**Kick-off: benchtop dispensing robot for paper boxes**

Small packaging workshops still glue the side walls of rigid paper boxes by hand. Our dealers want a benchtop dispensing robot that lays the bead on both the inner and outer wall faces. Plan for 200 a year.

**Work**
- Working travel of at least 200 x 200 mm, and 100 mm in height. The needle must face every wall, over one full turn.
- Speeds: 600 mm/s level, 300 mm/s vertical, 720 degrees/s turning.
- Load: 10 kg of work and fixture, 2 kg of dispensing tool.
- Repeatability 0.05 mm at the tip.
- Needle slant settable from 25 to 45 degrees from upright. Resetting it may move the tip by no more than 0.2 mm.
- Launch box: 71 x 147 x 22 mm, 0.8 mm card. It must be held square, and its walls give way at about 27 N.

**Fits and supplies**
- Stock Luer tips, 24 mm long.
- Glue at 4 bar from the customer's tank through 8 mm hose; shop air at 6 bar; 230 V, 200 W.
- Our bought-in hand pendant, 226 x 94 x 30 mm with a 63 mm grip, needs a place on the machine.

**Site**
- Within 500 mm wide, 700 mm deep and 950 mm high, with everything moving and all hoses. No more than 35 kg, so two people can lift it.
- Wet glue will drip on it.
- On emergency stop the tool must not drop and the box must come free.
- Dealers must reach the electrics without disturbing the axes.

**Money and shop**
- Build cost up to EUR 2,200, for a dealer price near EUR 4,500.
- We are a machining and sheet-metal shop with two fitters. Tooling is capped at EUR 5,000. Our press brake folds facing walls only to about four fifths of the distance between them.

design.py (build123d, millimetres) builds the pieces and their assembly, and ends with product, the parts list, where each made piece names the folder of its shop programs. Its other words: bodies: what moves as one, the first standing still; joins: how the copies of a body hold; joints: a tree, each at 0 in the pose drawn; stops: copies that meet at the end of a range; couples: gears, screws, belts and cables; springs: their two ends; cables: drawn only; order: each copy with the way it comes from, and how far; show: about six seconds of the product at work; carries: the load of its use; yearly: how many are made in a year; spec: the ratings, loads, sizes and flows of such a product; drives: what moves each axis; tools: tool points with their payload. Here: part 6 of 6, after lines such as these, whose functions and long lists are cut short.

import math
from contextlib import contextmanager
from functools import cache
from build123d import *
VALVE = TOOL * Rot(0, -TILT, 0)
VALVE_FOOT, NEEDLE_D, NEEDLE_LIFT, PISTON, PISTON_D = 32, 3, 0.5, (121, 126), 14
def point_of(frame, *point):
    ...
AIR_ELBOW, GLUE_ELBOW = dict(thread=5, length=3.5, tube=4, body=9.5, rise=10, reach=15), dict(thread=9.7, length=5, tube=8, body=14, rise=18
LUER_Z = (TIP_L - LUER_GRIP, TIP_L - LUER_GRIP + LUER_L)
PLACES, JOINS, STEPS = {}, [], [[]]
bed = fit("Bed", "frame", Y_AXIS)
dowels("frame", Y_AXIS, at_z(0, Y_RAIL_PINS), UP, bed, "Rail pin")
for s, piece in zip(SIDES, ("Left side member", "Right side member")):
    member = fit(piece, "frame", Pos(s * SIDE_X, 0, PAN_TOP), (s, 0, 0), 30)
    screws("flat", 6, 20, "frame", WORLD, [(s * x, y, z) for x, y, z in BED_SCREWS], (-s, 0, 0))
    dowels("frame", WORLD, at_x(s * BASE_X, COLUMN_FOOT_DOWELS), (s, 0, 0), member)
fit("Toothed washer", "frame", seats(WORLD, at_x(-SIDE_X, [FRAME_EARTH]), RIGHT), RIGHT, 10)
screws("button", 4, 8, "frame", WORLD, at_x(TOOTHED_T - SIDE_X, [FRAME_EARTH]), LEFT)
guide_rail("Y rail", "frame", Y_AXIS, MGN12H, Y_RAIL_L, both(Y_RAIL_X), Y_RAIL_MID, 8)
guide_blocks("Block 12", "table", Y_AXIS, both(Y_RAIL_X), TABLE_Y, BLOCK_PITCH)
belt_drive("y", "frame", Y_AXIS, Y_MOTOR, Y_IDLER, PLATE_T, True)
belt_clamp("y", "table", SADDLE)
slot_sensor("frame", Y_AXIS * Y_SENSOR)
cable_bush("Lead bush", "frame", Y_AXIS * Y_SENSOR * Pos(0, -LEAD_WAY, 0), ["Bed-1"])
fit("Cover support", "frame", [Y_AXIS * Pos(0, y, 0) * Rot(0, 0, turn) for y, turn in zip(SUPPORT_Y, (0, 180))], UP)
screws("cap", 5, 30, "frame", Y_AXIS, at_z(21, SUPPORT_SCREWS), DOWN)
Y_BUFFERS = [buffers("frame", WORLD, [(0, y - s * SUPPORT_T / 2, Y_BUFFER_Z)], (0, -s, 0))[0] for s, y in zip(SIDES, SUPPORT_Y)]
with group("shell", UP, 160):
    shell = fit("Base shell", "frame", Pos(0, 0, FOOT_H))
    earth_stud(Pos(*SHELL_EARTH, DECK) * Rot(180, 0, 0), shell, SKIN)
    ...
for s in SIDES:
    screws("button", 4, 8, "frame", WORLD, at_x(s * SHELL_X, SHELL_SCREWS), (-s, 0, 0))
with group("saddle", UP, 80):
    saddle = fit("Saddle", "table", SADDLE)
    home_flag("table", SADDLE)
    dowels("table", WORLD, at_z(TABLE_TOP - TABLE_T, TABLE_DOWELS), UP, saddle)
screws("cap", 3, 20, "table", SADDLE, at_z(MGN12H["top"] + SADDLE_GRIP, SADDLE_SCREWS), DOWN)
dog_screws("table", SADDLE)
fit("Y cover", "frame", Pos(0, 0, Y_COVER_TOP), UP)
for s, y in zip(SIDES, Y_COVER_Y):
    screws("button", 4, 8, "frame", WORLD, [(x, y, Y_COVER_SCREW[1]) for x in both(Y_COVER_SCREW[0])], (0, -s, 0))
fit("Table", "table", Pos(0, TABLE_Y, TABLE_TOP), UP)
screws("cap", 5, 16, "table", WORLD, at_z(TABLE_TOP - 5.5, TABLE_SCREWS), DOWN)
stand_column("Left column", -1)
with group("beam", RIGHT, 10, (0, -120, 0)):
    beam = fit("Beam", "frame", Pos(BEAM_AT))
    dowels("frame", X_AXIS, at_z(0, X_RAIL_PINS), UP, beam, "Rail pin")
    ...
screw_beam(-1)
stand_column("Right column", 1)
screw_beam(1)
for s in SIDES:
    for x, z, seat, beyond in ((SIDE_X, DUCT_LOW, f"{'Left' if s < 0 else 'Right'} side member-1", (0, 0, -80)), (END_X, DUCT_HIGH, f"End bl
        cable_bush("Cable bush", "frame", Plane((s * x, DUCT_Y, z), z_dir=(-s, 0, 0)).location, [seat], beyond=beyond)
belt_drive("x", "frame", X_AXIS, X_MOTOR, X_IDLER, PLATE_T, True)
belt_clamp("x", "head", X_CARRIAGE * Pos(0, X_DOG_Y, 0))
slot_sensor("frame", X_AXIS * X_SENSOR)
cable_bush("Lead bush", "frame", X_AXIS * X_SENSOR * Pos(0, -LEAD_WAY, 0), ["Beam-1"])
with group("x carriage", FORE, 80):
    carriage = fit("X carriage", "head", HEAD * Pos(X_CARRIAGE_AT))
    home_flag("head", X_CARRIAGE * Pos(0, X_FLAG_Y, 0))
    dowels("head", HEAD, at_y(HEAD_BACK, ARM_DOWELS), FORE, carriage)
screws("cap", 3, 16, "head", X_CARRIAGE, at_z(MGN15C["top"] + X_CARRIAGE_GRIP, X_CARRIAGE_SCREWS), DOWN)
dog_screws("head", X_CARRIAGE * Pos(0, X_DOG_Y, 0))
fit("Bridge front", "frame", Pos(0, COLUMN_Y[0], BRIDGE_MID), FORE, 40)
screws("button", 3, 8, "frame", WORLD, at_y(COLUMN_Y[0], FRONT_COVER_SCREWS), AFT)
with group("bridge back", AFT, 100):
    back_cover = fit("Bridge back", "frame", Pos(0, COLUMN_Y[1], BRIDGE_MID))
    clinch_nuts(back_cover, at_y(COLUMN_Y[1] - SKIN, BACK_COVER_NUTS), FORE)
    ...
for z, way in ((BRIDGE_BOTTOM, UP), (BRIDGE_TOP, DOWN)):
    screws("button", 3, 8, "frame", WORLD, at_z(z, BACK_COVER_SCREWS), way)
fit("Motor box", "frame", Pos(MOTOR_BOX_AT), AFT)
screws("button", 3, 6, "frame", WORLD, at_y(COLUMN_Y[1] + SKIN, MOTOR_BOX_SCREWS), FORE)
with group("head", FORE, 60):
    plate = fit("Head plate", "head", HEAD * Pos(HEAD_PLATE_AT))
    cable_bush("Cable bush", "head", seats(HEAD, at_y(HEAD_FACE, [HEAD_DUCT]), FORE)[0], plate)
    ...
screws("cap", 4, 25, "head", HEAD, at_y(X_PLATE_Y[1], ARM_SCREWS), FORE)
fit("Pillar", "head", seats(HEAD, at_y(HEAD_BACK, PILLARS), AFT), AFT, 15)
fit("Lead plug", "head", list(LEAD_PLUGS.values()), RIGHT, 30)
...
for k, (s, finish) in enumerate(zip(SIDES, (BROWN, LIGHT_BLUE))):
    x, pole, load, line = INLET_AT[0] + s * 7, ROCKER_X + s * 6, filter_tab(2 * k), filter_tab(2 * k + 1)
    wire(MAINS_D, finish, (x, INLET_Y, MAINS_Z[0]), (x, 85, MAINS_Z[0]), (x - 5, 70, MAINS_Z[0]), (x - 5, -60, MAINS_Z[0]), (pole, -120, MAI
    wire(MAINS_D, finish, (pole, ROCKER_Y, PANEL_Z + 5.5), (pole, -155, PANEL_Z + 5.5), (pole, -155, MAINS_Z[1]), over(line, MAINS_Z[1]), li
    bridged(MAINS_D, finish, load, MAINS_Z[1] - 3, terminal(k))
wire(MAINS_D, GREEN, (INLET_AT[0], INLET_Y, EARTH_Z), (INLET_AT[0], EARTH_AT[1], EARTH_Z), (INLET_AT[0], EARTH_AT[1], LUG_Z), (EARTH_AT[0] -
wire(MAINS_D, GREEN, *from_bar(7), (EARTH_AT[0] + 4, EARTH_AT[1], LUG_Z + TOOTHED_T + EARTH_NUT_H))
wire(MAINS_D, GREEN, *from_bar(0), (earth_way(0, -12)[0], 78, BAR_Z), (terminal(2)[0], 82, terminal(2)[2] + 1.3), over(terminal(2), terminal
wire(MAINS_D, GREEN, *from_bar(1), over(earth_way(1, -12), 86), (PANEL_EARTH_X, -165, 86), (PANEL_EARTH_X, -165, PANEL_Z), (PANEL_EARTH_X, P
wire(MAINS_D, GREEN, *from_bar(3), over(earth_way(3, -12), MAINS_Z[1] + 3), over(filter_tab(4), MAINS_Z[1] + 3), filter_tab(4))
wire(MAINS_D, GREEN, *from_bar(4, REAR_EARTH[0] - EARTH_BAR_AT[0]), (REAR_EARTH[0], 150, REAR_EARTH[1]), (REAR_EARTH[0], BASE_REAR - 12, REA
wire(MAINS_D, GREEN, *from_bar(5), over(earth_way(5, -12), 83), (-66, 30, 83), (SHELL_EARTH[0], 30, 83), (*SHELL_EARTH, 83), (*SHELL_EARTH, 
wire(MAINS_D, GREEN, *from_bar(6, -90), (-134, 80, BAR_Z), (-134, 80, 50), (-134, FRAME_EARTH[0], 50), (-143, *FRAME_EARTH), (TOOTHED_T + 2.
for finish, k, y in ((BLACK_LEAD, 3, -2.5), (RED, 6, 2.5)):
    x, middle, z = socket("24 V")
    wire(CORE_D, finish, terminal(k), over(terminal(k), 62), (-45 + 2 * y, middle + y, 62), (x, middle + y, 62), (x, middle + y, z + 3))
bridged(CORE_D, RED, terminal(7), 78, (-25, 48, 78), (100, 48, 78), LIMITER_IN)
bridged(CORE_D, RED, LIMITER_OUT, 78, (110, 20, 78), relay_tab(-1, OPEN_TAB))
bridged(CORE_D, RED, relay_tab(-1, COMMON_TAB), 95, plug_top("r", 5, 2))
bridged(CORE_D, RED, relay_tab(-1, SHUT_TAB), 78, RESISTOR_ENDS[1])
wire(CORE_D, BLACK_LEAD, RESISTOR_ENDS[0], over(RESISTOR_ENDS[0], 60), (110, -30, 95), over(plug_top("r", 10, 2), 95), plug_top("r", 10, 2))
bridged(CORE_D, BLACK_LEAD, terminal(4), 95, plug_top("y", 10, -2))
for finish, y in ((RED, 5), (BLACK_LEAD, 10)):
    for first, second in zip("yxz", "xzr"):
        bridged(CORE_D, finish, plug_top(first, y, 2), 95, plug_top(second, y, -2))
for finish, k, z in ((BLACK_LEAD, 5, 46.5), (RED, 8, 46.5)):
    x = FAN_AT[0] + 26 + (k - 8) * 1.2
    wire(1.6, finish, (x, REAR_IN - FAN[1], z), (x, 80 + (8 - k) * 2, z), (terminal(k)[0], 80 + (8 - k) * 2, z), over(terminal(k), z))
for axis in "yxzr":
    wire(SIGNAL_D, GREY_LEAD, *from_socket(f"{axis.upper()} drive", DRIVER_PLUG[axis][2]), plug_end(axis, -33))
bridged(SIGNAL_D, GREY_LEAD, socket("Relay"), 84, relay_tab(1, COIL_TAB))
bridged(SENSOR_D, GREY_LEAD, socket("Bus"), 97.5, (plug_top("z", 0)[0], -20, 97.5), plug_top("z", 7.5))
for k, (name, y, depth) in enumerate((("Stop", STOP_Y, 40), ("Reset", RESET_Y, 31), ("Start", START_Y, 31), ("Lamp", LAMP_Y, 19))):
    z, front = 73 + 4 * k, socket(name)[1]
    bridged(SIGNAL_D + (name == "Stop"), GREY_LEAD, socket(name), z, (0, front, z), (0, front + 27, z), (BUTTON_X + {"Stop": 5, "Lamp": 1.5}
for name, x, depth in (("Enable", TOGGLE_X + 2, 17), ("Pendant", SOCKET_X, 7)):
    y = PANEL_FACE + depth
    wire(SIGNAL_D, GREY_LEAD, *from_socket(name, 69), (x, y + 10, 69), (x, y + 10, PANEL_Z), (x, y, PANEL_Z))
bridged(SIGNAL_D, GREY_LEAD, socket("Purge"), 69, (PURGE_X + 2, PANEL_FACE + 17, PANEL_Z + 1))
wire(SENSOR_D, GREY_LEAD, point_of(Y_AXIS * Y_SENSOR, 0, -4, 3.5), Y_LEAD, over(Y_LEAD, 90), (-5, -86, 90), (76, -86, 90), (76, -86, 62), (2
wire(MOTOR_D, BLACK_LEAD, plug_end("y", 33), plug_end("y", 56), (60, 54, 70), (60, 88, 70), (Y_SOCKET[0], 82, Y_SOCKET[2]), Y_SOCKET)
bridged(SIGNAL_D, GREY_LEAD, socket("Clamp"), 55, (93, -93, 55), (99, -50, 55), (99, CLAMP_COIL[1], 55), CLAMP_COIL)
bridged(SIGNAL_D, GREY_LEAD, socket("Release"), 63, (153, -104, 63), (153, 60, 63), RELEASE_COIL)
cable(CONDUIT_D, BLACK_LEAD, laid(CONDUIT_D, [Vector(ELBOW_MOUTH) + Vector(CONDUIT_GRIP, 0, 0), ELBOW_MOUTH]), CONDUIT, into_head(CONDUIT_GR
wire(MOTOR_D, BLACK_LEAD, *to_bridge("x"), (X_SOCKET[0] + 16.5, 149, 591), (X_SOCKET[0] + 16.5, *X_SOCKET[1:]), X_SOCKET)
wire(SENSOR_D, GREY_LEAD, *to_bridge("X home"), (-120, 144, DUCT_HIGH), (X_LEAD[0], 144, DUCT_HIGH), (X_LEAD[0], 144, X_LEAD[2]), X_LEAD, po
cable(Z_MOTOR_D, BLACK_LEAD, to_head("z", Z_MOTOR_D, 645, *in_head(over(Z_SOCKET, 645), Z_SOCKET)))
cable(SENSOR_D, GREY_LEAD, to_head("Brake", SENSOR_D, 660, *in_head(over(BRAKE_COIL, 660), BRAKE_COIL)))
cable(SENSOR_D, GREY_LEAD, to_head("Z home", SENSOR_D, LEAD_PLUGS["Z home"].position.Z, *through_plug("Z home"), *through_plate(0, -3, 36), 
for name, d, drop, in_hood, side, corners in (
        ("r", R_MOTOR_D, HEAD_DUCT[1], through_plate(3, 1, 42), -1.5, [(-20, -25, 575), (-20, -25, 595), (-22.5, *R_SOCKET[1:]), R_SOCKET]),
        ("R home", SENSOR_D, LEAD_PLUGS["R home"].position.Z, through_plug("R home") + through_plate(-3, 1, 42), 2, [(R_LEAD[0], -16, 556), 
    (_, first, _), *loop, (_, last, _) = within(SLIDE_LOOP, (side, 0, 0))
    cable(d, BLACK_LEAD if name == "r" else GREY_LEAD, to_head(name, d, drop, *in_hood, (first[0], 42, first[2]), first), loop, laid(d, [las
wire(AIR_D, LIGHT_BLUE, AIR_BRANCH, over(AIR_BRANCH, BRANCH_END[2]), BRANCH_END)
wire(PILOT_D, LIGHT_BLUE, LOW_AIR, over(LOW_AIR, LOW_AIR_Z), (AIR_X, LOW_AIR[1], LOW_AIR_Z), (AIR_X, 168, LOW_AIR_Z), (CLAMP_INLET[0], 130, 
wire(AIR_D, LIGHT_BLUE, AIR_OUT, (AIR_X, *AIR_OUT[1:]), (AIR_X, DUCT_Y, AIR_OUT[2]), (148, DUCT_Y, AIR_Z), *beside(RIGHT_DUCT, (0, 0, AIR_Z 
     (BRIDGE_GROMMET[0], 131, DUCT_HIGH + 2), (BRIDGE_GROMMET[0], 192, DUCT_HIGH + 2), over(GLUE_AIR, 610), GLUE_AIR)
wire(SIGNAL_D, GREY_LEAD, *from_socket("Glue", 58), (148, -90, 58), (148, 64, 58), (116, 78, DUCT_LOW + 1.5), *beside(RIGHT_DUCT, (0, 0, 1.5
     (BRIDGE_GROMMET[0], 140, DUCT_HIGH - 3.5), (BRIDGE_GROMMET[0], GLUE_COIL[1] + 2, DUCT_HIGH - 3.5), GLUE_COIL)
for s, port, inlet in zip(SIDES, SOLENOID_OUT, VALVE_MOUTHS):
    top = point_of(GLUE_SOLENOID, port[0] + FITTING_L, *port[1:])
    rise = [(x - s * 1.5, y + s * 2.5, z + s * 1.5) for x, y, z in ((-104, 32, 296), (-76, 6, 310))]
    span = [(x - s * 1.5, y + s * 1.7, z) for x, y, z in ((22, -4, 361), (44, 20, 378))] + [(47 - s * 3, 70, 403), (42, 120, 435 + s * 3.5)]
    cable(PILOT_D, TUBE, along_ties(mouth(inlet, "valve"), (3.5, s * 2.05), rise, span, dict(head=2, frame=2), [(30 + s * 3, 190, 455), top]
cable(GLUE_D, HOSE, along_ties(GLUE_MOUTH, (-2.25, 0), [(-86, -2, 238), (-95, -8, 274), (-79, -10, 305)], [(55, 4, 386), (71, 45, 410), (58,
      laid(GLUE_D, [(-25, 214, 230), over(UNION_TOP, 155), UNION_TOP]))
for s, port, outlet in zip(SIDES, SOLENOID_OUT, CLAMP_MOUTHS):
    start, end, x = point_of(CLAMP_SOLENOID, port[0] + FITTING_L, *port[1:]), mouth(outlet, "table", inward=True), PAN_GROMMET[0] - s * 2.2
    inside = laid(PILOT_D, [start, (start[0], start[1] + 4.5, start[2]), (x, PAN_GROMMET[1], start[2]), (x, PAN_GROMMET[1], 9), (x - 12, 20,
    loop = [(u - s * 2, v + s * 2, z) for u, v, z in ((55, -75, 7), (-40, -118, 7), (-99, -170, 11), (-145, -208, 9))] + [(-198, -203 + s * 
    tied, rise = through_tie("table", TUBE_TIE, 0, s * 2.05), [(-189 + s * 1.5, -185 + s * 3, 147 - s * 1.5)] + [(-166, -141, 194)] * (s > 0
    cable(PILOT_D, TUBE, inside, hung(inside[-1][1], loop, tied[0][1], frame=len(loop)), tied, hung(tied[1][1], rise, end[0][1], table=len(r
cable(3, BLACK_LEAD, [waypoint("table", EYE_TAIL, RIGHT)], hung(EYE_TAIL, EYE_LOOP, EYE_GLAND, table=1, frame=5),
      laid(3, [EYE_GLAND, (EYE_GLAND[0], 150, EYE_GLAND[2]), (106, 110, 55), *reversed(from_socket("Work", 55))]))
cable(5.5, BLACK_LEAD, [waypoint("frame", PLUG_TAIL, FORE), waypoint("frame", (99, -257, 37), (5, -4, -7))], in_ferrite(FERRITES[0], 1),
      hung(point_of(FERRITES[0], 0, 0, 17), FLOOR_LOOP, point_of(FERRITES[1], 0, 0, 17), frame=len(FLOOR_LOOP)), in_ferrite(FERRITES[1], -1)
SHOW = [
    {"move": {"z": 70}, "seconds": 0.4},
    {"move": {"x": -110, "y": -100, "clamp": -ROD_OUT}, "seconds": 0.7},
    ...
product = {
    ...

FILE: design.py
    # Mains, 230 V 1 A: inlet with T 3.15 A fuse > rocker (both poles) > filter > supply.
    # Earth: inlet > a nut of its own on the pan's stud; second nut > earth bar > a wire each to supply, filter, shell, frame, front and rear panel. Their ring terminals are left off
    # 24 V 8.8 A from the supply: board (0.9 A with its loads), fan (0.06 A), and through the inrush limiter (9 A at the most as they charge) and the relay's 15 A contact the four drivers (6 A at most).
    # 5 V 1 A from the board's step-down converter: the drivers' inputs and the pendant; 3.3 V 0.1 A from its regulator: the processor.
    # Y, X and Z motors (2.8 A) and R motor (1.5 A): a driver each (set to its motor, 3.2 A peak at most), 4 x 0.5 mm2 (Z: 0.34, R: 0.25); X up the left column, Z and R on through the conduit.
    # Drivers: step and direction from the sockets Y, X, Z and R drive. No encoders.
    # Z brake (24 V 0.2 A, two cores through the conduit, socket Brake): without current it holds 84 N at the belt, against 37 N of slide and payload or 30 N of spring.
    # Home sensors and work sensor (24 V 20 mA, three cores): the isolated inputs Y, X, Z, R home and Work. R homes to its flag's edge at mid-range; at the two ends the side last stored decides the way.
    # Stop button (four cores, socket Stop): one NC contact feeds the relay's coil, the brake and the three valve coils, so it cuts the drives, holds Z and vents the clamp; the other tells the board.
    # The dropped relay lays the 2.2 ohm resistor across the drivers, which brakes the motors. The input Bus (two cores) reads the drivers' supply: if that stays live, the board refuses to start.
    # Start, reset, enable and purge: isolated inputs; lamp, relay and the coils Glue, Clamp and Release (24 V 0.1 A): outputs with 0.47 A transistors that are on at a 3 V gate; two cores each.
    # Pendant: RS-232 and 5 V, from the socket Pendant through the front panel's D-sub.
    # Plugs: XH for sensors (three ways), coils (two) and Stop (four); PH for drivers (three), switches (two) and Pendant (four); ZH for Lamp; KK for Bus. Like plugs have like pins.
    # Leads are drawn through conduit and glands with their contacts crimped on, and get their keyed housings after; motors, brake and the head's sensors unplug in the head.
    # Air, 6 bar: regulator > tee > right column > glue solenoid, which shuts the needle when it drops.
    # Air, 1.6 bar: tee > clamp regulator > clamp valve, which vents both sides when it drops, so the pusher is free. Two tubes run from each valve to its cylinder.
    # Glue, 4 bar: from a tank of its own to the coupling on the rear panel > hose > valve.
    "cables": CABLES,
    "order": STEPS[0],
    "show": SHOW,
    "carries": [{"on": ["Table-1"], "newtons": 100}],
    "spec": {"grams": 30000, "volts": 230, "watts": 200,
             "flows": [{"of": "glue", "bar": 4, "in": list(point_of(GLUE_INLET, 0, 0, GLUE_ELBOW["rise"])), "out": list(point_of(VALVE, 0, 0, LUER_Z[0] + 2)), "open": {"needle": NEEDLE_LIFT}, "shut": {"needle": 0}}]},
}
